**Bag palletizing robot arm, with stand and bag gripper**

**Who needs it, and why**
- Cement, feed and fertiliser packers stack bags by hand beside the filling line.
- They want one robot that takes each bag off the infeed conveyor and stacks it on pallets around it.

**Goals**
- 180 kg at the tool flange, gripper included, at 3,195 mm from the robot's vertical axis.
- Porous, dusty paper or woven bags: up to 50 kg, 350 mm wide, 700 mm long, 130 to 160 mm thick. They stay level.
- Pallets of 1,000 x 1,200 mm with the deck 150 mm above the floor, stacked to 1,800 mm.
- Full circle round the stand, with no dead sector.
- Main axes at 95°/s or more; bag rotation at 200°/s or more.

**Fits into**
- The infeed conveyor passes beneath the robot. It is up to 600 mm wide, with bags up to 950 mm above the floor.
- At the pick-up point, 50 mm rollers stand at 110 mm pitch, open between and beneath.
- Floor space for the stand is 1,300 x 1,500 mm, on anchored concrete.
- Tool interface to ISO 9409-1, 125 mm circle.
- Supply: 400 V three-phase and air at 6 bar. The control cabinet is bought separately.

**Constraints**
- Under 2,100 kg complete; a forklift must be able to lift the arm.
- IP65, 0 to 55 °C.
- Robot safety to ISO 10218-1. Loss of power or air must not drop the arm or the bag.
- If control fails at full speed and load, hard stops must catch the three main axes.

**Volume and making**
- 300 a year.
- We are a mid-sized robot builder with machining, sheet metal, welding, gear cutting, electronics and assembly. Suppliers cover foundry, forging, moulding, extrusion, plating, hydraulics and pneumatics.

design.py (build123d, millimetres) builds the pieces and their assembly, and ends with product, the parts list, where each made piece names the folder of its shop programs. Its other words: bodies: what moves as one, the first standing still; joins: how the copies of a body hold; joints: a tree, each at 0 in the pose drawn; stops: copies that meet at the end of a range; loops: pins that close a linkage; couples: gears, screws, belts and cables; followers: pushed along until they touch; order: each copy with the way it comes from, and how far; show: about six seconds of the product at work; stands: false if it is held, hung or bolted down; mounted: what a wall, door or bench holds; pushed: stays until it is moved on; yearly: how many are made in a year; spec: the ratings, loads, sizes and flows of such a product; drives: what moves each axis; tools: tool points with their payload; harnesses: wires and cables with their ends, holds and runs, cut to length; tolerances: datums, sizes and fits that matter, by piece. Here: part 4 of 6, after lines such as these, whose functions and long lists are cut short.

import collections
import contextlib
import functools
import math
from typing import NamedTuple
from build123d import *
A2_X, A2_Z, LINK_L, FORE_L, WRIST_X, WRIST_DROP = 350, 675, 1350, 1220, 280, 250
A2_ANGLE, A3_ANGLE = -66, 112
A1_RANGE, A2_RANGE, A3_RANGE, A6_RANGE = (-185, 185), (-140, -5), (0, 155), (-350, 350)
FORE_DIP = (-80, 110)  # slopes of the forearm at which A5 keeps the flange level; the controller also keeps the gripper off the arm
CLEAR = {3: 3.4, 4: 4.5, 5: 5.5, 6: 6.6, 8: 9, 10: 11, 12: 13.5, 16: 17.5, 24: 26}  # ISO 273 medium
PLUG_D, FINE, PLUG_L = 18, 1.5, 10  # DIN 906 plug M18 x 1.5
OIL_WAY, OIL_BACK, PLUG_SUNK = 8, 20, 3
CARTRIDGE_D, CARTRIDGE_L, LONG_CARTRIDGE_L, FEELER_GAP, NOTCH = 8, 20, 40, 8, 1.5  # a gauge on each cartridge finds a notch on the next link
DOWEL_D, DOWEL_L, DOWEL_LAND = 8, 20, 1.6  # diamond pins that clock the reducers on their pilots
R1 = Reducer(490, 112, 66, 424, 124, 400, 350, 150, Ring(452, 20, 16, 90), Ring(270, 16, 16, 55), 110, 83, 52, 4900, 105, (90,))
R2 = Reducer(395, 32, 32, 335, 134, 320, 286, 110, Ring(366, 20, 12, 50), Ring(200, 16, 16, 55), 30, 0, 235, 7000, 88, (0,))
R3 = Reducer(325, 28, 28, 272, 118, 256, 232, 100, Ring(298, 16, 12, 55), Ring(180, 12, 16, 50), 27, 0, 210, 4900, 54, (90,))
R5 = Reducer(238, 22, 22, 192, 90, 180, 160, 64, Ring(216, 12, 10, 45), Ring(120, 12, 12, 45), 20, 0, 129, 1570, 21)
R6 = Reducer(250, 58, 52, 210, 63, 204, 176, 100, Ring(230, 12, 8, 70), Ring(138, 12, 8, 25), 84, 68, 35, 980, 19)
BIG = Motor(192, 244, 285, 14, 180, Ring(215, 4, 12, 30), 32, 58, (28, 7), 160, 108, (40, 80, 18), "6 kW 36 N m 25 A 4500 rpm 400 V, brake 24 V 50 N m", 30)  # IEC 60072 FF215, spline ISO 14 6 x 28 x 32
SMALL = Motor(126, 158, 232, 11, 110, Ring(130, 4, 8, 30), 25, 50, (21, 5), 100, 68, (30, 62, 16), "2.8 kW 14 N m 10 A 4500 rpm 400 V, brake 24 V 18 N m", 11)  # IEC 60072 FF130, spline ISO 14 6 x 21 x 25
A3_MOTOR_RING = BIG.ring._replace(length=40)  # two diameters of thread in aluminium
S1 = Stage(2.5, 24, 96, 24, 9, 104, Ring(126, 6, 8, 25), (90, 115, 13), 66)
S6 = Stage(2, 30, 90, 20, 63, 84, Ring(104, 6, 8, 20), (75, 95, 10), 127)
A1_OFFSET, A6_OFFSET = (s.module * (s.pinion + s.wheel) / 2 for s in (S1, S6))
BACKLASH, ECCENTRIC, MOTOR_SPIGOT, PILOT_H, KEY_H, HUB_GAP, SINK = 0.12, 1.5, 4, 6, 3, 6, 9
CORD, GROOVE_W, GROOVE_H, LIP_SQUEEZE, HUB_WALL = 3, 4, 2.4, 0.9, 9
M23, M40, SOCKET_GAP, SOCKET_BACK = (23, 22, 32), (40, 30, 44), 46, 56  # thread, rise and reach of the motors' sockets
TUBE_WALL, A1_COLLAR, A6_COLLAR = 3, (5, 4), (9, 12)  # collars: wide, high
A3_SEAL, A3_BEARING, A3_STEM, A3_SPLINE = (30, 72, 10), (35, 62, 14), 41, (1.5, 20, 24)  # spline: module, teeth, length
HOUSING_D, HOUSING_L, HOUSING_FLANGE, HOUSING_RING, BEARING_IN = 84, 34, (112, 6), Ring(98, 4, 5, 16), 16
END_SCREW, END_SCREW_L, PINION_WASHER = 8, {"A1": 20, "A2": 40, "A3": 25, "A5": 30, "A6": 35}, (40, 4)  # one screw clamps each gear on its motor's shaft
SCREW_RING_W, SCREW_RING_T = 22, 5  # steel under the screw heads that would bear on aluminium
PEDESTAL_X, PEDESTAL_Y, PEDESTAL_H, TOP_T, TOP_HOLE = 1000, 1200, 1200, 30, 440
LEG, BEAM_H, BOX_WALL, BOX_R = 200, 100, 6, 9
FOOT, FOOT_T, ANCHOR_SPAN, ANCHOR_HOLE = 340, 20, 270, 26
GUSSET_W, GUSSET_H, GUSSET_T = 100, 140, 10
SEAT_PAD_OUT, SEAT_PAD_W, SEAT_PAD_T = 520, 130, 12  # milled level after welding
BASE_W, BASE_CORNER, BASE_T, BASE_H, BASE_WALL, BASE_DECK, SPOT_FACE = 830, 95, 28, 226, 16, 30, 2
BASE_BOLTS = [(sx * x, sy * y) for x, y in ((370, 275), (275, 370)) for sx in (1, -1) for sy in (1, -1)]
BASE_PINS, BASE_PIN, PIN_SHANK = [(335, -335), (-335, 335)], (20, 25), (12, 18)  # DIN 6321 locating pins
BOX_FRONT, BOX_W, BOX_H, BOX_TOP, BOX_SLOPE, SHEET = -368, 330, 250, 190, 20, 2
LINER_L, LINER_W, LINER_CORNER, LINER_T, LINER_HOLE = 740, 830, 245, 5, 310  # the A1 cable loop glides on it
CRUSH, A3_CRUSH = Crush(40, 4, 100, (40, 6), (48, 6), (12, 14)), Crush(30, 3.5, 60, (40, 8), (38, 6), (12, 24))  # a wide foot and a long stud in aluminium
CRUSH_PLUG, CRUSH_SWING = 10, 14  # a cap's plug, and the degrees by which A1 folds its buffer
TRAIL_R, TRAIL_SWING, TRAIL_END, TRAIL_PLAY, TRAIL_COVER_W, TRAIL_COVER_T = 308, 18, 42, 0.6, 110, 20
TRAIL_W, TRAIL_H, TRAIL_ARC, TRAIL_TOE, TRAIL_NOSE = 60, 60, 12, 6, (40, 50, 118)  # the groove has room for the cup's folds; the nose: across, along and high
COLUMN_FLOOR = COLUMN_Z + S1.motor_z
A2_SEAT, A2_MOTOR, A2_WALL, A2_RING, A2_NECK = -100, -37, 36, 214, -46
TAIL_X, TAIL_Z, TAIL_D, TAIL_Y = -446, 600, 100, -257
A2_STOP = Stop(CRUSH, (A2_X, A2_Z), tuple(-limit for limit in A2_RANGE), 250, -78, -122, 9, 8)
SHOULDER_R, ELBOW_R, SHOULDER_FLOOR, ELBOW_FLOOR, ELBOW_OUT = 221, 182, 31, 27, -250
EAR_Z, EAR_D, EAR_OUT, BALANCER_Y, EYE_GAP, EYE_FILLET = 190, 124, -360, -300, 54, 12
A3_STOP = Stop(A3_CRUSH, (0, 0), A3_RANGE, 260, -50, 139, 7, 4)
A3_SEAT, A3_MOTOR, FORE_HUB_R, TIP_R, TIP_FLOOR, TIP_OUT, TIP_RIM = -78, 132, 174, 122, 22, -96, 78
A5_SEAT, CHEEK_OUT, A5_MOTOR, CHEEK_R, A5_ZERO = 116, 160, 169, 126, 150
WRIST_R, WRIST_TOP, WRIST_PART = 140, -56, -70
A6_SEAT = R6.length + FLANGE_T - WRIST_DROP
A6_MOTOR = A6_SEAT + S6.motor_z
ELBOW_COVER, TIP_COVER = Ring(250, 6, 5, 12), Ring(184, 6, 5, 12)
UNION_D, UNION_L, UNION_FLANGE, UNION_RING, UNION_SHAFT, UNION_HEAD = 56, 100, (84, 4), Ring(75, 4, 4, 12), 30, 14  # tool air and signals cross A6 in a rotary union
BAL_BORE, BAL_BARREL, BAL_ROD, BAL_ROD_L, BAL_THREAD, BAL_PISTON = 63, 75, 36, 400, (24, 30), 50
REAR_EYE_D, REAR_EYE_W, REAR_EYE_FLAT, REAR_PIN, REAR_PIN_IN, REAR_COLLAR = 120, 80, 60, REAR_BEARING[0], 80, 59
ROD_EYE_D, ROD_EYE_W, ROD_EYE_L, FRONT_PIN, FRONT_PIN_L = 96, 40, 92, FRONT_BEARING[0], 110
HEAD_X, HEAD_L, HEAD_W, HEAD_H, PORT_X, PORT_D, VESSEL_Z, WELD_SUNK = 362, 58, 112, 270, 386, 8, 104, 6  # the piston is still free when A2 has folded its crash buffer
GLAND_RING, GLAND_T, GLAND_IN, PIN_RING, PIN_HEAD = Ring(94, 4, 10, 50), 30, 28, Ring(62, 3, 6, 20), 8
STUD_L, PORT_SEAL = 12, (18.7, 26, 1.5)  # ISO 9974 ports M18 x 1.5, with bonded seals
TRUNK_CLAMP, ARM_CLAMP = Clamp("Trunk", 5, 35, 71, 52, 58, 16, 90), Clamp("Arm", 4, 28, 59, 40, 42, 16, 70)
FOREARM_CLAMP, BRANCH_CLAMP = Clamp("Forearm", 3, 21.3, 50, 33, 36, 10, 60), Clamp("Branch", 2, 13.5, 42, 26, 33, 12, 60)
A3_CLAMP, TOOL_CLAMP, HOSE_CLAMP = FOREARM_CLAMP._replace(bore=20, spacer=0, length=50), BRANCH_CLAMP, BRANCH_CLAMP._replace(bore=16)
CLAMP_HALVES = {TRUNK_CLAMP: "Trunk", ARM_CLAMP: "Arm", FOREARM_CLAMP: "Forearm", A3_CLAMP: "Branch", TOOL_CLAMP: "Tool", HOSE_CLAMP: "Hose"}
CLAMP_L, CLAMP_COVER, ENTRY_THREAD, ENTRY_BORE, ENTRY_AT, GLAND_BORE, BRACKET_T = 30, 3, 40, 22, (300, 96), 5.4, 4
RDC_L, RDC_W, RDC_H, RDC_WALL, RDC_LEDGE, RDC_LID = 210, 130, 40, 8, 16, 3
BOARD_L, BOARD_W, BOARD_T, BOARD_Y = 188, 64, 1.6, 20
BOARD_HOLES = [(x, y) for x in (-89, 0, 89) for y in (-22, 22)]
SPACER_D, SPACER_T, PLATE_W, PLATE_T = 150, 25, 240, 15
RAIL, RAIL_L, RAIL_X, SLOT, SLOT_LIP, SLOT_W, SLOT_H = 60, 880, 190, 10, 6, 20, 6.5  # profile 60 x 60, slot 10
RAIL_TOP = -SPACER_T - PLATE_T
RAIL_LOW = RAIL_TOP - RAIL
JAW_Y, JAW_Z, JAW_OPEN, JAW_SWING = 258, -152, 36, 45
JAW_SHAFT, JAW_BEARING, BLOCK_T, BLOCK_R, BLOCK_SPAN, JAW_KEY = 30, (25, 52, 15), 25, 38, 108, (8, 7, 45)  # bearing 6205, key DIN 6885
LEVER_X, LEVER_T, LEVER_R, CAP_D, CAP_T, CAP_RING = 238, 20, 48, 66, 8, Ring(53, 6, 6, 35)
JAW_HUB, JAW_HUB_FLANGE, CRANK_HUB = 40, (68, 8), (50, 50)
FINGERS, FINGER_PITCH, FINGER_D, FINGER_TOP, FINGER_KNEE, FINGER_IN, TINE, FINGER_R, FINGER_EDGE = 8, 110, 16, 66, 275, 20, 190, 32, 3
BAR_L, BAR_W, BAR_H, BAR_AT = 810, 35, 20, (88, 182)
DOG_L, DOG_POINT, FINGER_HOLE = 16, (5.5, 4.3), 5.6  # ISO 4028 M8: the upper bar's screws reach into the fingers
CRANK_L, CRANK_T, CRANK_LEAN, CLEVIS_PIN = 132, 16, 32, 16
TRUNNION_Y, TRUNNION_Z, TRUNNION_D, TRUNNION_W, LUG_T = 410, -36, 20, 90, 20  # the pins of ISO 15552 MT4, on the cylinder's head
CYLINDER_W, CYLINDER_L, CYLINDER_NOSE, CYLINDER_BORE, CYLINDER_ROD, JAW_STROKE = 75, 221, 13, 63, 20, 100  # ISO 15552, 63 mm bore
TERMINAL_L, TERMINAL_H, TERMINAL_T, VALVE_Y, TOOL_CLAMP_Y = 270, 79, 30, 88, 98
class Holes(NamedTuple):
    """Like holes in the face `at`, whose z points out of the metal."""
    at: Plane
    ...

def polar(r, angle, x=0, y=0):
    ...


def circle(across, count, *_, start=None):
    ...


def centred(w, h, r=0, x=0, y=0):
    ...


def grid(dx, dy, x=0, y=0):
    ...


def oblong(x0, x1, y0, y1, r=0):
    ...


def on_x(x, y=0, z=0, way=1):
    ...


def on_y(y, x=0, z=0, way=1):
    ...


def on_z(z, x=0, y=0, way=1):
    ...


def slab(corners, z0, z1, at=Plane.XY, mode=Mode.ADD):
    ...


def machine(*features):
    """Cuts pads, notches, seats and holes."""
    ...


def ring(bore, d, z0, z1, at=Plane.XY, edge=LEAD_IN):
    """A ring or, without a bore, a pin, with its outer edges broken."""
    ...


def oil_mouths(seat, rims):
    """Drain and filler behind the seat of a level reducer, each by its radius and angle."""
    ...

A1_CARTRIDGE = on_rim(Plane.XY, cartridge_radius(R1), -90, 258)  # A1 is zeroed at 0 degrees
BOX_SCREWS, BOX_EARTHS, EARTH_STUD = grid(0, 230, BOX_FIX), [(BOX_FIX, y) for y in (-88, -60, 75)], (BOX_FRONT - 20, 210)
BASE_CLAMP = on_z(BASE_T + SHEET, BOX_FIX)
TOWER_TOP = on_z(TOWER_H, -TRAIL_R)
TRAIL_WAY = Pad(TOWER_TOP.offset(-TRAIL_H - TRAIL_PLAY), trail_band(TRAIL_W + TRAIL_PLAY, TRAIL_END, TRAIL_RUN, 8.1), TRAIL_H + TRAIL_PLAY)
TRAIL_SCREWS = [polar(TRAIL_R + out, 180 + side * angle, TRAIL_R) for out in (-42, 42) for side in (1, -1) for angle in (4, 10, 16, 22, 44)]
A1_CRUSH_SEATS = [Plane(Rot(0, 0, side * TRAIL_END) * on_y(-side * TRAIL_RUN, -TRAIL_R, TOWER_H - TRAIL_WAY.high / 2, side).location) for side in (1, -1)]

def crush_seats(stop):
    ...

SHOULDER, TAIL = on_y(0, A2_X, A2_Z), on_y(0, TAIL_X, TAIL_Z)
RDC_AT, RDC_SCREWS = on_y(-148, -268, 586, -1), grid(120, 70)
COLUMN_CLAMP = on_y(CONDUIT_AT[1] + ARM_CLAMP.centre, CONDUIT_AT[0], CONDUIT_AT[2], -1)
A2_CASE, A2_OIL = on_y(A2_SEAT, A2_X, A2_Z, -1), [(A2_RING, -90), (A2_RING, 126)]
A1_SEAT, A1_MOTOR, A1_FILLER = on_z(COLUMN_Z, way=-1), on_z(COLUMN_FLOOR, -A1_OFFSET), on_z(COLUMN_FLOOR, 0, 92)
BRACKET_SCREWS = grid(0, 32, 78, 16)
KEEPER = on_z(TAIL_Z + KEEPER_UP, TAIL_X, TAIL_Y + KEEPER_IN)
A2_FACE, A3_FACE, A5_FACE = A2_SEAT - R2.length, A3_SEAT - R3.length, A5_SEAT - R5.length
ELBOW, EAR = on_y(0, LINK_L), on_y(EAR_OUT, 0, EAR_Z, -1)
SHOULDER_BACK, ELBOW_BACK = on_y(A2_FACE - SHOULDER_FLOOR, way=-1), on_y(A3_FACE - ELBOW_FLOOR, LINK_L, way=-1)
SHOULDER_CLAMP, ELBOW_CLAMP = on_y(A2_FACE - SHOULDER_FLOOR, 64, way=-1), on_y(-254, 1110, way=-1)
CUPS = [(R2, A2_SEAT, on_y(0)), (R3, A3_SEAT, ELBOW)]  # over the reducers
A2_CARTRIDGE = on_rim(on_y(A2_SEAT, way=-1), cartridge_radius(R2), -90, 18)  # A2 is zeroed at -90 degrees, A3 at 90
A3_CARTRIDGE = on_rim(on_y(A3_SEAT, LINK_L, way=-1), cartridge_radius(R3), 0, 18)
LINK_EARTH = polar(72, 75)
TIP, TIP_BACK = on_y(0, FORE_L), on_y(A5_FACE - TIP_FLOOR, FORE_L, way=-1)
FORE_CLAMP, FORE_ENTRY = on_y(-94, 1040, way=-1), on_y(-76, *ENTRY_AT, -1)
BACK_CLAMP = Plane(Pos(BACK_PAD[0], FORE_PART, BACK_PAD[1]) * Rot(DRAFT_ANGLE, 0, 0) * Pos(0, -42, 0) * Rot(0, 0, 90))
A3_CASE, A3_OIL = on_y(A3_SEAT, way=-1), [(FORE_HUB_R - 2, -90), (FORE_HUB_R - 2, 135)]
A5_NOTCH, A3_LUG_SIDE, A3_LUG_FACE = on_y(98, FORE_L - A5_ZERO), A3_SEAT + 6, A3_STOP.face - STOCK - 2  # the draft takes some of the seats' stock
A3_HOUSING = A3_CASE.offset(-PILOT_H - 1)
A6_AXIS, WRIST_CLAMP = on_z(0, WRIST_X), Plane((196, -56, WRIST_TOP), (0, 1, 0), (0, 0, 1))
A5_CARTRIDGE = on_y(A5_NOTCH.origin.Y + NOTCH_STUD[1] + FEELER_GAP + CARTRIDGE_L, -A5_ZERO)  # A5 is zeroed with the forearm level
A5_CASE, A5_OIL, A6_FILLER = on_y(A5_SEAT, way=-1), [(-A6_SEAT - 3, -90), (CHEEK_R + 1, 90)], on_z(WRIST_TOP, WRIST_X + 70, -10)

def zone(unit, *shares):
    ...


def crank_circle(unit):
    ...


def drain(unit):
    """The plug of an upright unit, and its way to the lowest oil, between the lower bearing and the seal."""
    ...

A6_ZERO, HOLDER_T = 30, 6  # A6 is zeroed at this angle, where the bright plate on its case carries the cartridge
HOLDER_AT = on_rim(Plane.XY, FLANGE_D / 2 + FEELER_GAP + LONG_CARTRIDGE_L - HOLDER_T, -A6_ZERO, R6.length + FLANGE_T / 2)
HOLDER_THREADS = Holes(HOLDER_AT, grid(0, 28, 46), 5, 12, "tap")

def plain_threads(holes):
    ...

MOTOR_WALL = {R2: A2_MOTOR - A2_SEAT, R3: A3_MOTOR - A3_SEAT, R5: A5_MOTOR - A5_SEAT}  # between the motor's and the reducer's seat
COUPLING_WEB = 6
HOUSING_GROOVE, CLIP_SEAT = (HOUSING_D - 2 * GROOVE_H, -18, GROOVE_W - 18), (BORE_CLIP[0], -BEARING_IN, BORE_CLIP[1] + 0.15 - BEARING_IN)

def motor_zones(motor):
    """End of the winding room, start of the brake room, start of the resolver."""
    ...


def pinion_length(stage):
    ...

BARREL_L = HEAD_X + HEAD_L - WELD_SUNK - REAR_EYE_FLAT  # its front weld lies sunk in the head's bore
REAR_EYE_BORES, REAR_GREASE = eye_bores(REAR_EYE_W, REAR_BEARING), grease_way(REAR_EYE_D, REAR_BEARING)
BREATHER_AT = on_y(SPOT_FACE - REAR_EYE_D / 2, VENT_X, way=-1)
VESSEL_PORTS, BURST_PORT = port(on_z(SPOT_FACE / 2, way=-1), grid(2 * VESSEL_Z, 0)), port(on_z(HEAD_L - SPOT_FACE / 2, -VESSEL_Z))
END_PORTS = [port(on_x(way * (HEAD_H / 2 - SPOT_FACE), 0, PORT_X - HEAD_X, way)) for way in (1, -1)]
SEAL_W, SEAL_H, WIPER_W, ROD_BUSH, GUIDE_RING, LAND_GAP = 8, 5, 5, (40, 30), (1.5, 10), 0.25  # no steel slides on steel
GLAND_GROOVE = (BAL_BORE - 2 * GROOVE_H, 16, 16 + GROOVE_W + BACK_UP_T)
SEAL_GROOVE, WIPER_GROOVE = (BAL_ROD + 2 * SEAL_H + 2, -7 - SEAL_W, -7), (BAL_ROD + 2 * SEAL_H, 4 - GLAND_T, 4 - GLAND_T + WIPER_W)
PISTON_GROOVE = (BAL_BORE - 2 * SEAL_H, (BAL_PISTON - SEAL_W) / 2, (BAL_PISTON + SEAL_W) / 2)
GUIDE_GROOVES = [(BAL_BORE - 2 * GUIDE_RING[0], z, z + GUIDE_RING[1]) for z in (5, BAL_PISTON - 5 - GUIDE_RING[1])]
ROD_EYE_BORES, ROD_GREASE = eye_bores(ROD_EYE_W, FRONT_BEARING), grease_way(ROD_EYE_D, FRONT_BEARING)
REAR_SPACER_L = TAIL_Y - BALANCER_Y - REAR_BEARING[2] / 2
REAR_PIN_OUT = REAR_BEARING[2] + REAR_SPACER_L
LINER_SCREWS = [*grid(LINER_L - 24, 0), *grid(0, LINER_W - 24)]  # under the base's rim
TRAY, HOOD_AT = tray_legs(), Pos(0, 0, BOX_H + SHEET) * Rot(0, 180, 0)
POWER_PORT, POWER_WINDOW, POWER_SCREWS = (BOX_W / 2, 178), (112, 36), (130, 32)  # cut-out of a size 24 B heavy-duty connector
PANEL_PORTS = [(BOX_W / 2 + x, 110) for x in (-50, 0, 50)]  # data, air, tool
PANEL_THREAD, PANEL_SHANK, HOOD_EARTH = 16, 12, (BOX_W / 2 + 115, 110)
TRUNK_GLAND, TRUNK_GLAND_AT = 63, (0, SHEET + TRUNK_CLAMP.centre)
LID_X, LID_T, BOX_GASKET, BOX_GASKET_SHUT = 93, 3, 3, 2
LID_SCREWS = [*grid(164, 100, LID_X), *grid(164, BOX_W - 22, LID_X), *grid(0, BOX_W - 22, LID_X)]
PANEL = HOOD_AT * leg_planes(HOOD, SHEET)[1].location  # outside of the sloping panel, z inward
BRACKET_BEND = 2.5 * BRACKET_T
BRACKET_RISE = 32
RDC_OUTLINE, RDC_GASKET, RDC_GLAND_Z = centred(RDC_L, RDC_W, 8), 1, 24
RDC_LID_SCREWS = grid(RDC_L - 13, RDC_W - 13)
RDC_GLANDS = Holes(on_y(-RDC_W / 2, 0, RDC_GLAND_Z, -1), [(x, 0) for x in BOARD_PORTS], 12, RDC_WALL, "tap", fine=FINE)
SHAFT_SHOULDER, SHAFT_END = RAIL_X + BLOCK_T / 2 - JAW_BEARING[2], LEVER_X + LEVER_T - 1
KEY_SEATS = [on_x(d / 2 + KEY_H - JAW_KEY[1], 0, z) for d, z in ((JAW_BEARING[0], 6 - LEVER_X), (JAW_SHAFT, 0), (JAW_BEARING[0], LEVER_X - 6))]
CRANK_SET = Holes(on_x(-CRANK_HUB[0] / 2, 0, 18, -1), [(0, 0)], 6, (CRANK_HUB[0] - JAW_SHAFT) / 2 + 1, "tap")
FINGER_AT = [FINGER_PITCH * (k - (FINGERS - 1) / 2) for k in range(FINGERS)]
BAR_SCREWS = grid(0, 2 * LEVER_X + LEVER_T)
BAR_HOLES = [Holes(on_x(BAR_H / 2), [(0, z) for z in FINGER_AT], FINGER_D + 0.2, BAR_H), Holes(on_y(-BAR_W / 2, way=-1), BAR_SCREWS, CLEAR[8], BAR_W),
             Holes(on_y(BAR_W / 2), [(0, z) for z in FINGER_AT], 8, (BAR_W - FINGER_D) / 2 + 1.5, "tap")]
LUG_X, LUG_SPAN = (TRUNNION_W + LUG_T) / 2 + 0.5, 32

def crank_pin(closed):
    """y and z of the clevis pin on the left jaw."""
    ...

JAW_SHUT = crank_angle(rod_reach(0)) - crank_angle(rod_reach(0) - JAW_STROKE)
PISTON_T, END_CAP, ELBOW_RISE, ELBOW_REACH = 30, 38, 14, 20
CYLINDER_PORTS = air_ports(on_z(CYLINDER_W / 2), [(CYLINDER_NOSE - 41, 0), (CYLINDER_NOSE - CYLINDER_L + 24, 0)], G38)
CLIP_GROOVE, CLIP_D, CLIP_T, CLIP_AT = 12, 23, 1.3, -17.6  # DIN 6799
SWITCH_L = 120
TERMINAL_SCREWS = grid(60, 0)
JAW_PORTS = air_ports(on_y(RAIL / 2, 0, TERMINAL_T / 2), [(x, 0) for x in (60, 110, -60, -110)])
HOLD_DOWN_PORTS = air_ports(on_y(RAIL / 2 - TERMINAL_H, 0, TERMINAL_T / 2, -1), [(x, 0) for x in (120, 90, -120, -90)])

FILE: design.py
def make_valve_terminal():
    """z = 0 lies on the rail's front, x runs along the rail, and y = 0 is its slot."""
    with BuildPart() as terminal:
        slab(oblong(-TERMINAL_L / 2, TERMINAL_L / 2, RAIL / 2 - TERMINAL_H, RAIL / 2, 3), 0, TERMINAL_T)
        machine(Holes(on_z(TERMINAL_T), TERMINAL_SCREWS, CLEAR[8], TERMINAL_T, sink=(15, TERMINAL_T - PLATE_T)), plain_threads(JAW_PORTS), plain_threads(HOLD_DOWN_PORTS))
    return terminal.part


def make_pressure_regulator():
    with BuildPart() as regulator:
        slab(centred(30, 30, 3), 0, 14)
        ring(0, 26, 13, 32, edge=2)
    return regulator.part


@functools.cache
def make_solenoid_valve():
    with BuildPart() as valve:
        slab(centred(54, 36, 3), 0, 32)
        slab(centred(34, 72, 5), 0, 26)
    return valve.part


# ---------------------------------------------------------------- places and order of assembly
# Cap screws are of class 12.9, and tightened by torque. Screws up to M10 and all set screws go in with medium thread lock,
# the balancer's piston and rod eye with strong thread lock, and oil plugs with thread sealant.
# The gearboxes are filled after their motors, and the balancer is charged once it is pinned.

GROUND = Rot(0, 0, -90)
BASE = Pos(0, 0, PEDESTAL_H) * GROUND
LINK = BASE * Pos(A2_X, 0, A2_Z) * Rot(0, A2_ANGLE, 0)
FORE = LINK * Pos(LINK_L, 0, 0) * Rot(0, A3_ANGLE, 0)
WRIST = FORE * Pos(FORE_L, 0, 0) * Rot(0, -A2_ANGLE - A3_ANGLE, 0)
TOOL = WRIST * Pos(WRIST_X, 0, -WRIST_DROP)
UNION = WRIST * Pos(WRIST_X, 0, WRIST_TOP + A6_COLLAR[1])
OVER = Rot(180, 0, 0)

PLACES, BODIES = collections.defaultdict(list), collections.defaultdict(list)
JOINS, JOINTS, COUPLES, LOOPS, FLOWS, ORDER = [], [], [], [], [], []
BENCHES = [ORDER]


def point(frame, x=0, y=0, z=0):
    return [round(v, 4) + 0 for v in (frame * Pos(x, y, z)).position]


def heading(frame, x=0, y=0, z=1):
    return [round(v, 6) + 0 for v in (frame * Pos(x, y, z)).position - frame.position]


def place(name, body, *frames):
    """Stands copies of a piece in a body, and gives their names."""
    copies = [f"{name}-{len(PLACES[name]) + k + 1}" for k in range(len(frames))]
    PLACES[name] += frames
    BODIES[body] += copies
    return copies


def put(copies, frame, travel):
    """They come from `travel` along the z of the frame."""
    way_in = {"from": heading(frame, z=math.copysign(1, travel)), "travel": abs(travel)} if BENCHES[-1] else {}
    BENCHES[-1].append({"put": copies, **way_in})
    return copies


def fit(name, body, frame, travel=1, spots=((0, 0),), **joins):
    """Places and puts; a join is given as press=copy or weld=[copies]."""
    copies = put(place(name, body, *[frame * Pos(*spot) for spot in spots]), frame, travel)
    JOINS.extend([copy, other, kind] for kind, others in joins.items() for other in ([others] if isinstance(others, str) else others) for copy in copies)
    return copies[0]


def screw(body, frame, spots, d, length, sunk=0):
    return fit(f"Screw M{d}x{length}", body, frame, length + sunk + 2, spots)


def screw_ring(body, frame, screws, z=0):
    return screw(body, frame * Pos(0, 0, z), circle(*screws), screws.thread, screws.length)


@contextlib.contextmanager
def bench(name, frame=None, travel=0, **way_in):
    """What is built aside, and then put as one."""
    BENCHES.append([])
    yield
    ORDER.append({"group": name, "steps": BENCHES.pop()})
    if way_in:
        BENCHES[-1].append({"put": ["@" + name], **way_in})
    else:
        put(["@" + name], frame, travel)


def joint(name, on, moves, frame, limits=None, kind="hinge"):
    JOINTS.append({"name": name, "type": kind, "on": on, "moves": moves, "at": point(frame), "axis": heading(frame), **({"range": [round(v, 2) for v in limits]} if limits else {})})


def bearing(name, fixed, turning, *frames):
    return place(f"{name} outer ring", fixed, *frames) + place(f"{name} inner ring", turning, *frames)


def fit_dowel(body, frame, screws, z, way):
    """Into the body's casting, from the side where the reducer comes."""
    casting = {"frame": "Base", "wrist": "Wrist frame"}.get(body, body.capitalize()) + "-1"
    fit("Dowel pin", body, frame * Pos(screws.across / 2, 0, z) * Rot(90 - 90 * way, 0, 0) * Pos(0, 0, -DOWEL_L / 2), DOWEL_L, press=casting)


def fit_plugs(body, frame, seat, rims):
    for at in oil_mouths(seat, rims):
        fit("Oil plug", body, frame * at.offset(-PLUG_SUNK).location, PLUG_L + 2 * PLUG_SUNK)


def fit_crash_buffer(crush, body, frame, aside):
    """The cap is pressed in; the cup comes from `aside`, and is screwed home by hand."""
    cup_name, cap_name = ("Crush cup", "Buffer cap") if crush is CRUSH else ("A3 crush cup", "A3 buffer cap")
    with bench(f"{cup_name.lower()} {len(PLACES[cup_name]) + 1}", path=[heading(frame, z=crush.stud[1] + 2), aside]):
        cup = fit(cup_name, body, frame)
        fit(cap_name, body, frame * Pos(0, 0, crush.top), CRUSH_PLUG + 2, press=cup)


def fit_cartridge(body, frame):
    fit("Zeroing cartridge", body, frame, CARTRIDGE_L + FEELER_GAP)


def fit_reducer(axis, unit, case_body, case, carrier_body, carrier, travel):
    a, b, c, seal = zone(unit, 0.16, 0.3, 0.6, 0.8)
    fit_dowel(case_body, case, unit.case_ring, 0, 1)
    with bench(f"{axis} reducer", case, travel):
        put([*place(f"{axis} reducer case", case_body, case), *place(f"{axis} reducer carrier", carrier_body, carrier),
             *bearing(f"{axis} main bearing", case_body, carrier_body, case * Pos(0, 0, a), case * Pos(0, 0, c)),
             *place(f"{axis} cycloid disc", carrier_body, carrier * Pos(ECCENTRIC, 0, b + 0.25), carrier * Pos(-ECCENTRIC, 0, (b + c) / 2 + 0.25)),
             *place(f"{axis} crankshaft", carrier_body, *[carrier * Pos(*p) for p in circle(crank_circle(unit), 3, start=0)]),
             *place(f"{axis} output seal", case_body, case * Pos(0, 0, seal)), *(place(f"{axis} input gear", f"{axis} input", case) if unit.bore else [])], case, 1)
        fit(f"O-ring {unit.spigot}", case_body, case * Pos(0, 0, GROOVE_H / 2), -120 if unit.bore else -12)
        if unit.bore:
            fit("Oil plug", case_body, case * drain(unit)[0].at.offset(-1).location, PLUG_L + 2)
            fit(f"{axis} tube seal", carrier_body, carrier * Pos(0, 0, unit.length - 2), 10, press=f"{axis} reducer carrier-1")
            stage = S1 if unit is R1 else S6
            wheel = case * OVER * Pos(0, 0, stage.wheel_z)
            fit(f"{axis} wheel", f"{axis} input", wheel, stage.width + 20)
            screw_ring(f"{axis} input", wheel, stage.ring, stage.width - SINK)
            _, inner = put(bearing(f"{axis} wheel bearing", case_body, f"{axis} input", wheel * Pos(0, 0, stage.width + 3)), wheel, 16)
            JOINS.append([inner, f"{axis} input gear-1", "press"])
    screw_ring(case_body, case, unit.case_ring, unit.grip)


MOTOR_PARTS, MOTOR_SOCKETS = {}, {}


def fit_motor(axis, motor, unit, body, frame, side, swivel, travel, stage=None, seat=None, screws=None):
    """The sockets stand on the face at `side` degrees, turned by `swivel`."""
    name, rotor_body = "Arm motor" if motor is BIG else "Wrist motor", f"{axis} rotor"
    power_socket, power_size = ("power socket", M40) if motor is BIG else ("socket", M23)
    turning = frame * Rot(0, 0, 180 / stage.pinion if stage else 0)
    sockets = [frame * Rot(0, 0, side) * on_x(motor.square / 2, y, motor.length - SOCKET_BACK).location * Rot(0, 0, swivel) for _, y in grid(0, SOCKET_GAP)]
    with bench(f"{axis} motor", frame, travel):
        housing, rotor, power, signal, *_ = put(
            [*place(f"{name} housing", body, frame), *place(f"{name} rotor", rotor_body, turning), *place(f"{name} {power_socket}", body, sockets[0]), *place(f"{name} socket", body, sockets[1]),
             *[copy for part in ("stator", "brake", "resolver") for copy in place(f"{name} {part}", body, frame)], *place(f"{name} seal", body, frame * Pos(0, 0, -MOTOR_SPIGOT)),
             *bearing(f"{name} bearing", body, rotor_body, frame * Pos(0, 0, 8), frame * Pos(0, 0, motor_zones(motor)[0] + 2))], frame, 1)
        fit(f"O-ring {motor.spigot}", body, frame * Pos(0, 0, GROOVE_H / 2), -motor.shaft_l - 5)
        if stage:
            end = turning * Pos(0, 0, -HUB_GAP - pinion_length(stage))
            gear = fit(f"{axis} pinion", rotor_body, end, -motor.shaft_l)
            fit("Pinion washer", rotor_body, end * OVER, 5)
            fit(f"Button screw M{END_SCREW}x{END_SCREW_L[axis]}", rotor_body, end * OVER * Pos(0, 0, PINION_WASHER[1]), END_SCREW_L[axis] + 2)
        elif unit is R3:
            fit("A3 coupling", rotor_body, turning, -motor.shaft_l)
            screw(rotor_body, turning * OVER, [(0, 0, motor.shaft_l + COUPLING_WEB)], END_SCREW, END_SCREW_L[axis], A3_SPLINE[2] + END_SCREW + 3)
        else:
            fit(f"{axis} input gear", rotor_body, turning, -motor.shaft_l)
            screw(rotor_body, turning * OVER, [(0, 0, MOTOR_WALL[unit] + zone(unit, 0.12)[0])], END_SCREW, END_SCREW_L[axis])
    screw_ring(body, frame, screws or motor.ring, motor.flange_t)
    MOTOR_PARTS[axis], MOTOR_SOCKETS[axis] = [housing, rotor], list(zip((power, signal), sockets, (power_size, M23)))
    joint(rotor_body, body, rotor_body, frame)
    way = 1 if axis in ("A2", "A6") else -1  # the input turns as the carrier does, seen from the case
    COUPLES.append({"follows": f"{axis} input" if stage else rotor_body, "drive": axis, "ratio": way * unit.ratio, "between": [f"{axis} input gear-1", f"{axis} crankshaft-1"], "unit": True})
    if stage:
        joint(f"{axis} input", body, f"{axis} input", seat * OVER)
        COUPLES.append({"follows": rotor_body, "drive": f"{axis} input", "ratio": -stage.wheel / stage.pinion, "between": [gear, f"{axis} wheel-1"]})


HOLDS = {}


def fit_clamp(hold, clamp, body, frame, bracket=0):
    """Closes a clamp round the laid harness. On a bracket the screws come from behind, into lock nuts."""
    top, spots = clamp.spacer + clamp.high, grid(0, clamp.span)
    half = f"{CLAMP_HALVES[clamp]} clamp half"
    if clamp.spacer:
        fit(f"{clamp.name} clamp spacer", body, frame)
    bed = fit(half, body, frame * Pos(0, 0, clamp.spacer))
    cap = fit(half, body, frame * Pos(0, 0, top) * OVER, -10)
    fit(f"{clamp.name} clamp cover", body, frame * Pos(0, 0, top), 5)
    if bracket:
        screw(body, frame * Pos(0, 0, -bracket) * OVER, spots, 6, clamp.length)
        fit("Lock nut M6", body, frame * Pos(0, 0, top + CLAMP_COVER), 10, spots)
    else:
        screw(body, frame * Pos(0, 0, top + CLAMP_COVER), spots, 6, clamp.length)
    HOLDS[hold] = {"by": bed, "after": cap, "at": point(frame, z=clamp.centre), "along": heading(frame, 1, 0, 0)}


def build_pedestal():
    under = PEDESTAL_H - SEAT_PAD_T - TOP_T
    corners = grid(PEDESTAL_X - LEG, PEDESTAL_Y - LEG)
    feet = put(place("Pedestal foot", "frame", *[GROUND * Pos(*p) for p in corners]), GROUND, 1)
    legs = [fit("Pedestal leg", "frame", GROUND * Pos(*p, FOOT_T), 20, weld=foot) for p, foot in zip(corners, feet)]
    beams = []
    for angle, ends in ((0, (2, 3)), (90, (3, 1)), (180, (1, 0)), (270, (0, 2))):
        name, out, span = ("Pedestal side beam", PEDESTAL_Y / 2, PEDESTAL_X - 2 * LEG) if angle % 180 else ("Pedestal cross beam", PEDESTAL_X / 2, PEDESTAL_Y - 2 * LEG)
        side = GROUND * Rot(0, 0, angle)
        beams += put(place(name, "frame", side * on_y(-span / 2, out - LEG / 2, under - BEAM_H / 2).location), GROUND, BEAM_H + 10)
        for way, end in zip((1, -1), ends):
            JOINS.append([beams[-1], legs[end], "weld"])
            at = Plane((out - BOX_R - GUSSET_T * (1 - way / 2), -way * span / 2, under - BEAM_H), (0, way, 0), (-way, 0, 0))
            fit("Pedestal gusset", "frame", side * at.location, -way * 40, weld=[beams[-1], legs[end]])
    top = fit("Pedestal top", "frame", GROUND * Pos(0, 0, under), 20, weld=legs + beams)
    pads = [fit("Pedestal pad", "frame", BASE * Pos(0, 0, -SEAT_PAD_T) * Rot(0, 0, angle), 20, weld=top) for angle in (315, 135, 45, 225)]
    for name, spot, pad in zip(("Round locating pin", "Flatted locating pin"), BASE_PINS, pads):
        fit(name, "frame", BASE * Pos(*spot) * Rot(0, 0, 45), 30, press=[pad, top])  # driven in with retaining compound, n6 in H7
    fit("Cable liner", "frame", BASE * Pos(0, 0, -SEAT_PAD_T), 20)
    screw("frame", BASE * Pos(0, 0, LINER_T - SEAT_PAD_T), LINER_SCREWS, 5, 12)
    fit("Base", "frame", BASE, 40)
    fit("Washer M24", "frame", BASE * Pos(0, 0, BASE_T - SPOT_FACE), 10, BASE_BOLTS)
    fit("Bolt M24x70", "frame", BASE * Pos(0, 0, BASE_T - SPOT_FACE + 4), 75, BASE_BOLTS)


def build_trailing_stop():
    way, top = BASE * TRAIL_WAY.at.location, BASE * TOWER_TOP.location
    axis = way * Pos(TRAIL_R, 0)
    for at in A1_CRUSH_SEATS:
        fit_crash_buffer(CRUSH, "frame", BASE * at.location, [0, 0, TRAIL_WAY.high + 2])
    fit("Trailing stop", "trailing stop", way, TRAIL_WAY.high + 2)  # on grease
    fit("Trailing stop cover", "frame", top, TRAIL_NOSE[2])
    screw("frame", top * Pos(0, 0, TRAIL_COVER_T), TRAIL_SCREWS, 12, 40)
    joint("trailing stop", "frame", "trailing stop", axis * Pos(0, 0, TRAIL_H / 2), (-TRAIL_SWING, TRAIL_SWING))

def build_arm():
    seat = BASE * A1_SEAT.location
    joint("A1", "frame", "column", BASE * Pos(0, 0, BASE_H), A1_RANGE)
    fit_dowel("frame", seat, R1.carrier_ring, R1.length, -1)
    with bench("column", BASE, 60):
        column = fit("Column", "column", BASE)
        fit_reducer("A1", R1, "column", seat, "frame", seat, 70)
        fit("A1 guide tube", "column", BASE * Pos(0, 0, COLUMN_FLOOR), 560, press=column)
        fit("Oil plug", "column", BASE * A1_FILLER.location, PLUG_L + 2)
        fit_plugs("column", BASE, A2_CASE, A2_OIL)
        for at in crush_seats(A2_STOP):
            fit_crash_buffer(CRUSH, "column", BASE * at.location, heading(BASE, 0, -80, 0))
    screw_ring("frame", seat, R1.carrier_ring, R1.length + BASE_DECK)
    fit_cartridge("frame", BASE * A1_CARTRIDGE.location)
    fit_motor("A1", BIG, R1, "column", BASE * A1_MOTOR.location, 0, 90, 360, S1, seat)

    carrier = LINK * on_y(A2_SEAT, way=-1).location
    joint("A2", "column", "link arm", carrier * OVER, [limit - A2_ANGLE for limit in A2_RANGE])
    fit_reducer("A2", R2, "column", BASE * A2_CASE.location, "link arm", carrier, 20)
    with bench("link arm", carrier, 200):
        fit("Link arm", "link arm", LINK)
        for unit, face, at in CUPS:
            fit_dowel("link arm", LINK * at.location, unit.carrier_ring, face - unit.length, 1)
        for at in (A2_CARTRIDGE, A3_CARTRIDGE):
            fit_cartridge("link arm", LINK * at.location)
    screw_ring("link arm", carrier, R2.carrier_ring, R2.length + SHOULDER_FLOOR)
    fit_motor("A2", BIG, R2, "column", BASE * on_y(A2_MOTOR, A2_X, A2_Z).location, 180, -90, 380)

    carrier = LINK * on_y(A3_SEAT, LINK_L, way=-1).location
    joint("A3", "link arm", "forearm", carrier * OVER, [limit - A3_ANGLE for limit in A3_RANGE])
    with bench("forearm", carrier, -180):
        forearm = fit("Forearm", "forearm", FORE)
        face = FORE * A3_HOUSING.location
        with bench("A3 input", face, MOTOR_WALL[R3]):
            housing = fit("A3 bearing housing", "forearm", face)
            fit("O-ring 79", "forearm", face * Pos(0, 0, HOUSING_GROOVE[1] + GROOVE_W / 2), -HOUSING_L)
            outer, inner = put(bearing("A3 input bearing", "forearm", "A3 rotor", face * Pos(0, 0, -BEARING_IN - A3_BEARING[2])), face, HOUSING_L)
            JOINS.append([outer, housing, "press"])
            fit("Bore circlip", "forearm", face * Pos(0, 0, -BEARING_IN), BEARING_IN + 2, snap=housing)
            gear = fit("A3 input gear", "A3 rotor", face, -2 * HOUSING_L, press=inner)
            fit("Shaft circlip", "A3 rotor", face * Pos(0, 0, -BEARING_IN), 40, snap=gear)
            fit("A3 input seal", "forearm", face * OVER, -HOUSING_L, press=housing)
        screw_ring("forearm", face, HOUSING_RING)
        fit_reducer("A3", R3, "forearm", FORE * A3_CASE.location, "link arm", carrier, 20)
        fit_plugs("forearm", FORE, A3_CASE, A3_OIL)
        for at in crush_seats(A3_STOP):
            fit_crash_buffer(A3_CRUSH, "forearm", FORE * at.location, heading(FORE, 0, -80, 0))
        fit_dowel("forearm", FORE * TIP.location, R5.carrier_ring, A5_FACE, 1)
        fit("Notch stud", "forearm", FORE * A5_NOTCH.location, 12, press=forearm)
        entry = FORE * FORE_ENTRY.location
        HOLDS["entry"] = {"by": fit("Conduit gland", "forearm", entry, 16), "at": point(entry, z=8), "along": heading(entry)}
    screw_ring("link arm", carrier, R3.carrier_ring, R3.length + ELBOW_FLOOR)
    fit("Elbow cover", "link arm", carrier * Pos(0, 0, A3_SEAT - ELBOW_OUT), 10)
    screw_ring("link arm", carrier, ELBOW_COVER, A3_SEAT - ELBOW_OUT + SHEET)
    fit_motor("A3", BIG, R3, "forearm", FORE * on_y(A3_MOTOR).location, 0, -120, 250, screws=A3_MOTOR_RING)

    carrier, seat = FORE * on_y(A5_SEAT, FORE_L, way=-1).location, WRIST * on_z(A6_SEAT, WRIST_X, way=-1).location
    joint("A5", "forearm", "wrist", carrier * OVER, [A2_ANGLE + A3_ANGLE - dip for dip in FORE_DIP[::-1]])
    joint("A6", "wrist", "gripper", TOOL, A6_RANGE)
    with bench("wrist", carrier, -110):
        wrist = fit("Wrist frame", "wrist", WRIST)
        fit_reducer("A5", R5, "wrist", WRIST * A5_CASE.location, "forearm", carrier, 20)
        fit_reducer("A6", R6, "wrist", seat, "gripper", seat, 110)
        fit("A6 guide tube", "wrist", WRIST * Pos(WRIST_X, 0, WRIST_TOP), 200, press=wrist)
        put([*place("Rotary union stator", "wrist", UNION), *place("Rotary union rotor", "gripper", UNION)], UNION, UNION_L + UNION_HEAD + 2)
        screw_ring("wrist", UNION, UNION_RING, UNION_FLANGE[1])
        fit("Tool flange", "gripper", TOOL * OVER, 12)
        screw_ring("gripper", TOOL * OVER, R6.carrier_ring, -SINK)
        holder = seat * HOLDER_AT.location
        fit("Cartridge holder", "wrist", holder, 10)
        screw("wrist", holder * Pos(0, 0, HOLDER_T), HOLDER_THREADS.spots, 5, 16)
        fit("Long zeroing cartridge", "wrist", holder * Pos(0, 0, HOLDER_T), LONG_CARTRIDGE_L + FEELER_GAP)
        fit_cartridge("wrist", WRIST * A5_CARTRIDGE.location)
        fit_plugs("wrist", WRIST, A5_CASE, A5_OIL)
        fit("Oil plug", "wrist", WRIST * A6_FILLER.location, PLUG_L + 2)
    fit("Wrist screw ring", "forearm", carrier * Pos(0, 0, R5.length + TIP_FLOOR), 110)
    screw_ring("forearm", carrier, R5.carrier_ring, R5.length + TIP_FLOOR + SCREW_RING_T)
    fit("Wrist cover", "forearm", carrier * Pos(0, 0, A5_SEAT - TIP_OUT), 10)
    screw_ring("forearm", carrier, TIP_COVER, A5_SEAT - TIP_OUT + SHEET)
    fit_motor("A5", SMALL, R5, "wrist", WRIST * on_y(A5_MOTOR).location, -90, -45, 85)
    fit_motor("A6", SMALL, R6, "wrist", WRIST * on_z(A6_MOTOR, WRIST_X, A6_OFFSET).location, 180, -90, 90, S6, seat)


CONVERTER, TRAY_AT = BASE * RDC_AT.location, BASE * Pos(BOX_FRONT, 0, BASE_T)
PANEL_SOCKETS, EARTHS = ("Data socket", "Air bulkhead", "Tool socket"), {}


@contextlib.contextmanager
def under_lid():
    """What goes into the connector box through the opening in its roof."""
    BENCHES.append([{}])
    yield
    for step in BENCHES.pop()[1:]:
        name, _, number = step["put"][0].rpartition("-")
        x = (TRAY_AT.inverse() * PLACES[name][int(number) - 1]).position.X
        BENCHES[-1].append({"put": step["put"], "path": [[c * step["travel"] for c in step["from"]], heading(TRAY_AT, -LID_X - x, 0, 0), [0, 0, BOX_H + 40]]})


def fit_earth(name, body, frame):
    """A screw of its own on bare metal; the wire leaves along x. The lug takes no room under the washer"""
    fit("Washer M5", body, frame, 5)
    EARTHS[name] = screw(body, frame, [(0, 0, 1)], 5, 10), frame


def build_boxes():
    fit("Converter box", "column", CONVERTER, 20)
    fit("Sealing washer", "column", CONVERTER * Pos(0, 0, 5), RDC_H, RDC_SCREWS)
    screw("column", CONVERTER * Pos(0, 0, 6), RDC_SCREWS, 6, 16)
    fit("Cable gland", "column", CONVERTER * RDC_GLANDS.at.location, 10, RDC_GLANDS.spots)
    fit("Resolver board", "column", CONVERTER * Pos(0, BOARD_Y, RDC_LEDGE), RDC_H)
    screw("column", CONVERTER * Pos(0, BOARD_Y, RDC_LEDGE + BOARD_T), BOARD_HOLES, 3, 8)
    roof, panel, wall = TRAY_AT * HOOD_AT, TRAY_AT * PANEL, TRAY_AT * Plane.YZ.location
    with bench("connector box", wall, -50):
        tray = fit("Connector tray", "frame", TRAY_AT)
        with bench("connector hood", panel, -45):
            hood = fit("Connector hood", "frame", roof, weld=tray)
            fit("Clinch nut", "frame", roof * Pos(0, 0, SHEET), 5, LID_SCREWS, press=hood)
        fit("Connector tray front", "frame", wall, 10, weld=[tray, hood])
        gland = wall * Pos(*TRUNK_GLAND_AT, SHEET)
        HOLDS["trunk gland"] = {"by": fit("Trunk gland", "frame", gland, 15), "at": point(gland, z=12), "along": heading(gland)}
        fit("Power socket", "frame", panel * Pos(*POWER_PORT) * OVER, 15)
        screw("frame", panel * Pos(*POWER_PORT, -5) * OVER, grid(*POWER_SCREWS), 4, 14)
        stud = panel * Pos(*HOOD_EARTH)
        EARTHS["hood"] = screw("frame", stud * OVER, [(0, 0)], 5, 10), stud * Pos(0, 0, SHEET) * Rot(0, 0, 90)
        for name, spot in zip(PANEL_SOCKETS, PANEL_PORTS):
            fit(name, "frame", panel * Pos(*spot) * OVER, 15)
        with under_lid():
            fit("Trunk gland nut", "frame", gland * Pos(0, 0, -SHEET) * OVER, 15)
            fit("Lock nut M4", "frame", panel * Pos(*POWER_PORT, SHEET), 10, grid(*POWER_SCREWS))
            fit("Lock nut M5", "frame", stud * Pos(0, 0, SHEET), 10)
            fit("Panel nut", "frame", panel * Pos(0, 0, SHEET), 20, PANEL_PORTS)
    with under_lid():
        screw("frame", BASE * Pos(0, 0, BASE_T + SHEET), BOX_SCREWS, 8, 16)
        for name, spot in zip(("base left", "base right", "socket"), BOX_EARTHS[::-1]):
            fit_earth(name, "frame", BASE * Pos(*spot, BASE_T + SHEET) * Rot(0, 0, 180))
    fit("Washer M8", "frame", BASE * Pos(*EARTH_STUD, BASE_T - SPOT_FACE), 10)  # for the cabinet's bonding conductor
    screw("frame", BASE * Pos(0, 0, BASE_T - SPOT_FACE + 1.6), [EARTH_STUD], 8, 16)
    fit_earth("link arm", "link arm", LINK * SHOULDER_BACK.location * Pos(*LINK_EARTH) * Rot(0, 0, -15))
    upright = Plane((TRUNK_CLAMP.centre, 0, COLUMN_FLOOR + BRACKET_RISE), (0, 0, 1), (-1, 0, 0))
    # The A1 clamp is shut on the harness above the hatch, and lowered with it past the motor's sockets
    with bench("A1 clamp", path=[heading(BASE, *move) for move in ((0, 0, 110), (50, 24, 0), (0, 0, 175), (-50, 0, 0), (0, 0, 200))]):
        fit("Clamp bracket", "column", BASE * Pos(TRUNK_CLAMP.centre + BRACKET_BEND, 0, COLUMN_FLOOR))
        fit_clamp("A1", TRUNK_CLAMP, "column", BASE * upright.location, BRACKET_T)
    HOLDS["A1"]["after"] = "@A1 clamp"
    screw("column", BASE * Pos(0, 0, COLUMN_FLOOR + BRACKET_T), BRACKET_SCREWS, 8, 16)
    with under_lid():
        fit_clamp("base", TRUNK_CLAMP, "frame", BASE * BASE_CLAMP.location)
    for hold, clamp, body, frame, at in (("column", ARM_CLAMP, "column", BASE, COLUMN_CLAMP),
                                         ("shoulder", ARM_CLAMP, "link arm", LINK, SHOULDER_CLAMP), ("elbow", ARM_CLAMP, "link arm", LINK, ELBOW_CLAMP),
                                         ("back", A3_CLAMP, "forearm", FORE, BACK_CLAMP), ("forearm", FOREARM_CLAMP, "forearm", FORE, FORE_CLAMP),
                                         ("wrist", FOREARM_CLAMP, "wrist", WRIST, WRIST_CLAMP), ("hoses", HOSE_CLAMP, "gripper", TOOL, on_z(RAIL_TOP, 0, -TOOL_CLAMP_Y, -1)),
                                         ("tool", TOOL_CLAMP, "gripper", TOOL, Plane((0, TOOL_CLAMP_Y, RAIL_TOP), (0, 1, 0), (0, 0, -1)))):
        fit_clamp(hold, clamp, body, frame * at.location)
    fit("Connector gasket", "frame", roof * Pos(0, 0, -BOX_GASKET), -10)
    fit("Connector lid", "frame", roof * Pos(0, 0, -BOX_GASKET_SHUT - LID_T), -10)
    screw("frame", roof * OVER * Pos(0, 0, BOX_GASKET_SHUT + LID_T), LID_SCREWS, 5, 10)
    fit("Converter gasket", "column", CONVERTER * Pos(0, 0, RDC_H), 10)
    lid = CONVERTER * Pos(0, 0, RDC_H + 0.8 * RDC_GASKET)
    fit("Converter lid", "column", lid, 10)
    screw("column", lid * Pos(0, 0, RDC_LID), RDC_LID_SCREWS, 4, 12)


def balancer_line(a2):
    """Length and rise from the rear pivot to the rod eye."""
    x, z = polar(EAR_Z, 90 - a2, A2_X - TAIL_X, A2_Z - TAIL_Z)
    return math.hypot(x, z), math.degrees(math.atan2(z, x))


def build_balancer():
    (length, rise), (lengths, rises) = balancer_line(A2_ANGLE), zip(*[balancer_line(a2) for a2 in range(A2_RANGE[0], A2_RANGE[1] + 1)])
    pivot = BASE * on_y(BALANCER_Y, TAIL_X, TAIL_Z, -1).location * Rot(0, 0, rise)
    axis, eye_at = pivot * Plane.YZ.location, pivot * Pos(length, 0)
    head_at, gland_at, rod_at = axis * Pos(0, 0, HEAD_X), axis * Pos(0, 0, HEAD_X + HEAD_L) * OVER, axis * Pos(0, 0, length - ROD_EYE_L - BAL_ROD_L)
    with bench("balancer", path=[heading(axis, z=-170), heading(pivot, z=200)]):
        barrel = fit("Balancer barrel", "balancer", axis * Pos(0, 0, REAR_EYE_FLAT))
        fit("Balancer head", "balancer", head_at, HEAD_L + 5, weld=barrel)
        eye = put(place("Balancer eye", "balancer", pivot), axis, -10)[0]
        JOINS.append([eye, barrel, "weld"])
        outer, _ = put(bearing("Rear bearing", "balancer", "column", pivot * REAR_EYE_BORES[0].at.location), pivot, REAR_EYE_W)
        JOINS.append([outer, eye, "press"])
        fit("Balancer spacer", "column", pivot * REAR_EYE_BORES[0].at.location * OVER, REAR_SPACER_L)
        fit("Breather", "balancer", pivot * BREATHER_AT.location, 12)
        with bench("piston", axis, BARREL_L):
            fit("Balancer rod", "balancer rod", rod_at)
            fit("Balancer piston", "balancer rod", rod_at * Pos(0, 0, -BAL_PISTON), -BAL_PISTON)
            fit("Piston seal", "balancer rod", rod_at * Pos(0, 0, PISTON_GROOVE[1] - BAL_PISTON), -BAL_PISTON)
            BENCHES[-1].append({"put": place("Guide band", "balancer rod", *[rod_at * Pos(0, 0, z + 0.1 - BAL_PISTON) for _, z, _ in GUIDE_GROOVES]), "in_place": "wound"})
        with bench("gland", axis, BAL_ROD_L):
            gland = fit("Balancer gland", "balancer", gland_at)
            fit("Rod seal", "balancer", gland_at * Pos(0, 0, SEAL_GROOVE[2]) * OVER, -GLAND_IN - 20)
            fit("Rod wiper", "balancer", gland_at * Pos(0, 0, WIPER_GROOVE[1]), -12)
            fit("Rod bush", "balancer", gland_at * Pos(0, 0, GLAND_IN - ROD_BUSH[1]), ROD_BUSH[1] + 2, press=gland)
            fit("Back-up ring", "balancer", gland_at * Pos(0, 0, GLAND_GROOVE[1]), GLAND_IN)
            fit("O-ring 58", "balancer", gland_at * Pos(0, 0, GLAND_GROOVE[2] - GROOVE_W / 2), GLAND_IN)
        screw_ring("balancer", head_at, GLAND_RING, HEAD_L + GLAND_T)
        rod_eye = put(place("Balancer rod eye", "balancer rod", eye_at), axis, BAL_THREAD[1] + 2)[0]
        outer, _ = put(bearing("Front bearing", "balancer rod", "link arm", eye_at * ROD_EYE_BORES[0].at.location), pivot, ROD_EYE_W)
        JOINS.append([outer, rod_eye, "press"])
        for name, (face, _) in (("Accumulator", VESSEL_PORTS), ("Pressure gauge", END_PORTS[0]), ("Charging coupling", END_PORTS[1]), ("Bursting disc", BURST_PORT)):
            fit("Port seal", "balancer", head_at * face.at.location, 5, face.spots)
            fit(name, "balancer", head_at * face.at.offset(PORT_SEAL[2]).location, STUD_L + 4, face.spots)
        fit("Grease nipple", "balancer", pivot * REAR_GREASE[0].at.location, 8)
        fit("Grease nipple", "balancer rod", eye_at * ROD_GREASE[0].at.location, 8)
    fit("Balancer rear pin", "column", BASE * TAIL.offset(TAIL_Y - REAR_PIN_OUT).location, -REAR_PIN_OUT - REAR_PIN_IN - 20)
    screw("column", BASE * KEEPER.location, [(0, 0)], 10, 40)
    fit("Balancer front pin", "link arm", LINK * EAR.location * OVER, -FRONT_PIN_L - 2)
    screw_ring("link arm", LINK * EAR.location, PIN_RING, PIN_HEAD)
    joint("balancer swing", "column", "balancer", pivot, (min(rises) - rise, max(rises) - rise))
    joint("balancer stroke", "balancer", "balancer rod", head_at, (min(lengths) - length, max(lengths) - length), "slide")
    FLOWS.extend({"of": "oil", "bar": 250, "in": point(axis, 0, (BAL_BORE + BAL_ROD) / 4, PORT_X), "out": point(head_at, x, 0, -30)} for x in (-VESSEL_Z, VESSEL_Z))
    LOOPS.append({"between": ["balancer rod", "link arm"], "at": point(eye_at), "axis": heading(pivot)})


AIR_ENDS, SWITCH_ENDS = {}, {}
TERMINAL = TOOL * on_x(RAIL_X + RAIL / 2, 0, RAIL_TOP - RAIL / 2).location


def fit_elbows(name, body, frame, ports, swivels):
    for k, (spot, swivel) in enumerate(zip(ports.spots, swivels)):
        at = frame * ports.at.location * Pos(*spot) * Rot(0, 0, swivel)
        AIR_ENDS[name, k] = {"on": fit("Large air elbow" if ports is CYLINDER_PORTS else "Air elbow", body, at, 10), "by": "fitting", "at": point(at, ELBOW_REACH, 0, ELBOW_RISE), "out": heading(at, 1, 0, 0)}

def build_jaw(side, half, front):
    """`half` is the tool's frame, turned so that this jaw lies toward +y; `front` is the sign of its x toward the valves."""
    jaw, barrel, piston = f"{side} jaw", f"{side} cylinder", f"{side} piston"
    y, z = crank_pin(0)
    slopes = [math.degrees(math.atan2(TRUNNION_Z - v, TRUNNION_Y - u)) for u, v in map(crank_pin, [*range(JAW_SWING), JAW_SHUT])]
    trunnion, pin, under = half * on_x(0, TRUNNION_Y, TRUNNION_Z).location, half * on_x(0, y, z).location, half * Pos(0, 0, RAIL_LOW - PLATE_T)
    cylinder = half * Pos(0, TRUNNION_Y, TRUNNION_Z) * Rot(0, 0, -90) * Rot(0, slopes[0], 0)
    with bench(barrel, half, -220):
        switch = cylinder * on_y(front * (CYLINDER_W - 3) / 2, -END_CAP - SWITCH_L / 2 - 9, way=front).location
        copies = put([*place("Jaw cylinder", barrel, cylinder), *place("Jaw cylinder rod", piston, cylinder), *place("Cylinder switch", barrel, switch)], half, 1)
        for way in (1, -1):
            with bench(f"{side} lug {way}", trunnion, way * (LUG_T + 2)):
                lug = fit("Trunnion lug", "gripper", trunnion * Pos(0, 0, way * LUG_X))
                fit("Trunnion bush", "gripper", trunnion * Pos(0, 0, way * LUG_X - LUG_T / 2), LUG_T + 2, press=lug)
        fit("End tie", "gripper", under * Pos(0, TRUNNION_Y), -10)
        screw("gripper", under * Pos(0, TRUNNION_Y) * OVER, grid(2 * LUG_X, LUG_SPAN), 8, 30)
    screw("gripper", under * Pos(0, TRUNNION_Y) * OVER, grid(2 * RAIL_X, LUG_SPAN), 8, 25)
    fit_elbows(jaw, barrel, cylinder, CYLINDER_PORTS, (front * 45, front * 30))
    MOTOR_PARTS[piston], SWITCH_ENDS[side] = copies[:2], {"on": copies[2], "by": "lead", "at": point(switch, 0, 0, 10), "out": heading(switch)}

    shaft = half * on_x(0, JAW_Y, JAW_Z).location * Rot(0, 0, JAW_OPEN - 90)
    ends = [half * Pos(0, JAW_Y, JAW_Z) * Rot(0, 0, angle) * on_x(0).location for angle in (0, 180)]
    with bench(jaw, half, -220):
        jaw_shaft = fit("Jaw shaft", jaw, shaft)
        fit("Key", jaw, shaft * KEY_SEATS[1].location, 6)
        with bench(f"{side} crank", shaft, SHAFT_END + CRANK_HUB[1]):
            hub = fit("Crank hub", jaw, shaft)
            crank = fit("Jaw crank", jaw, shaft, CRANK_HUB[1], weld=hub)
            fit("Crank bush", jaw, pin * Pos(0, 0, -CRANK_T / 2), CRANK_T + 2, press=crank)
        fit("Set screw M6x10", jaw, shaft * CRANK_SET.at.location, 12)
        for end in ends:
            fit("Bearing block", "gripper", end * Pos(0, 0, RAIL_X), 90)
            _, inner = put(bearing("Jaw bearing", "gripper", jaw, end * Pos(0, 0, SHAFT_SHOULDER)), end, 70)
            JOINS.append([inner, jaw_shaft, "press"])
    screw("gripper", under * Pos(0, JAW_Y) * OVER, grid(2 * RAIL_X, BLOCK_SPAN), 8, 25)
    clevis_pin, clip = fit("Clevis pin", piston, pin, 40), pin * Pos(0, 0, CLIP_AT) * Rot(0, 0, -90)
    JOINS.append([put(place("Clevis clip", piston, clip), half, CLIP_D)[0], clevis_pin, "snap"])
    for way, seat, end in ((1, KEY_SEATS[2], shaft), (-1, KEY_SEATS[0], shaft * OVER)):
        fit("Key", jaw, shaft * seat.location, 6)
        fit("Jaw hub", jaw, end * Pos(0, 0, LEVER_X), 55)
        fit("Jaw lever", jaw, shaft * Pos(0, 0, way * (LEVER_X + LEVER_T / 2)), way * (LEVER_T + 2))
        fit("Hub cap", jaw, end * Pos(0, 0, LEVER_X + LEVER_T), 10)
        screw(jaw, end, [(0, 0, LEVER_X + LEVER_T + CAP_T)], 8, 25)
        screw_ring(jaw, end, CAP_RING, LEVER_X + LEVER_T + CAP_T)
    for x in BAR_AT:
        bar = shaft * Pos(x, -FINGER_IN)
        put(place("Finger bar", jaw, bar), bar * BAR_HOLES[1].at.location, 10)
        screw(jaw, bar * BAR_HOLES[1].at.location, BAR_SCREWS, 8, 50)
    put(place("Finger", jaw, *[shaft * Pos(0, -FINGER_IN, z) for z in FINGER_AT]), shaft * Plane.YZ.location, BAR_AT[1] + BAR_H - FINGER_TOP)
    for name, x, length in zip(("Dog screw", "Set screw M8x10"), BAR_AT, (DOG_L - DOG_POINT[1], 10)):
        fit(name, jaw, shaft * on_y(FINGER_D / 2 - FINGER_IN + length).location, DOG_L + 2, [(x, z) for z in FINGER_AT])
    joint(jaw, "gripper", jaw, shaft, (-JAW_SHUT, 0))
    joint(barrel, "gripper", barrel, trunnion, (min(slopes) - slopes[0], 0))
    joint(piston, barrel, piston, cylinder * Plane.YZ.location, (-JAW_STROKE, 0), "slide")
    LOOPS.append({"between": [piston, jaw], "at": point(pin), "axis": heading(pin)})
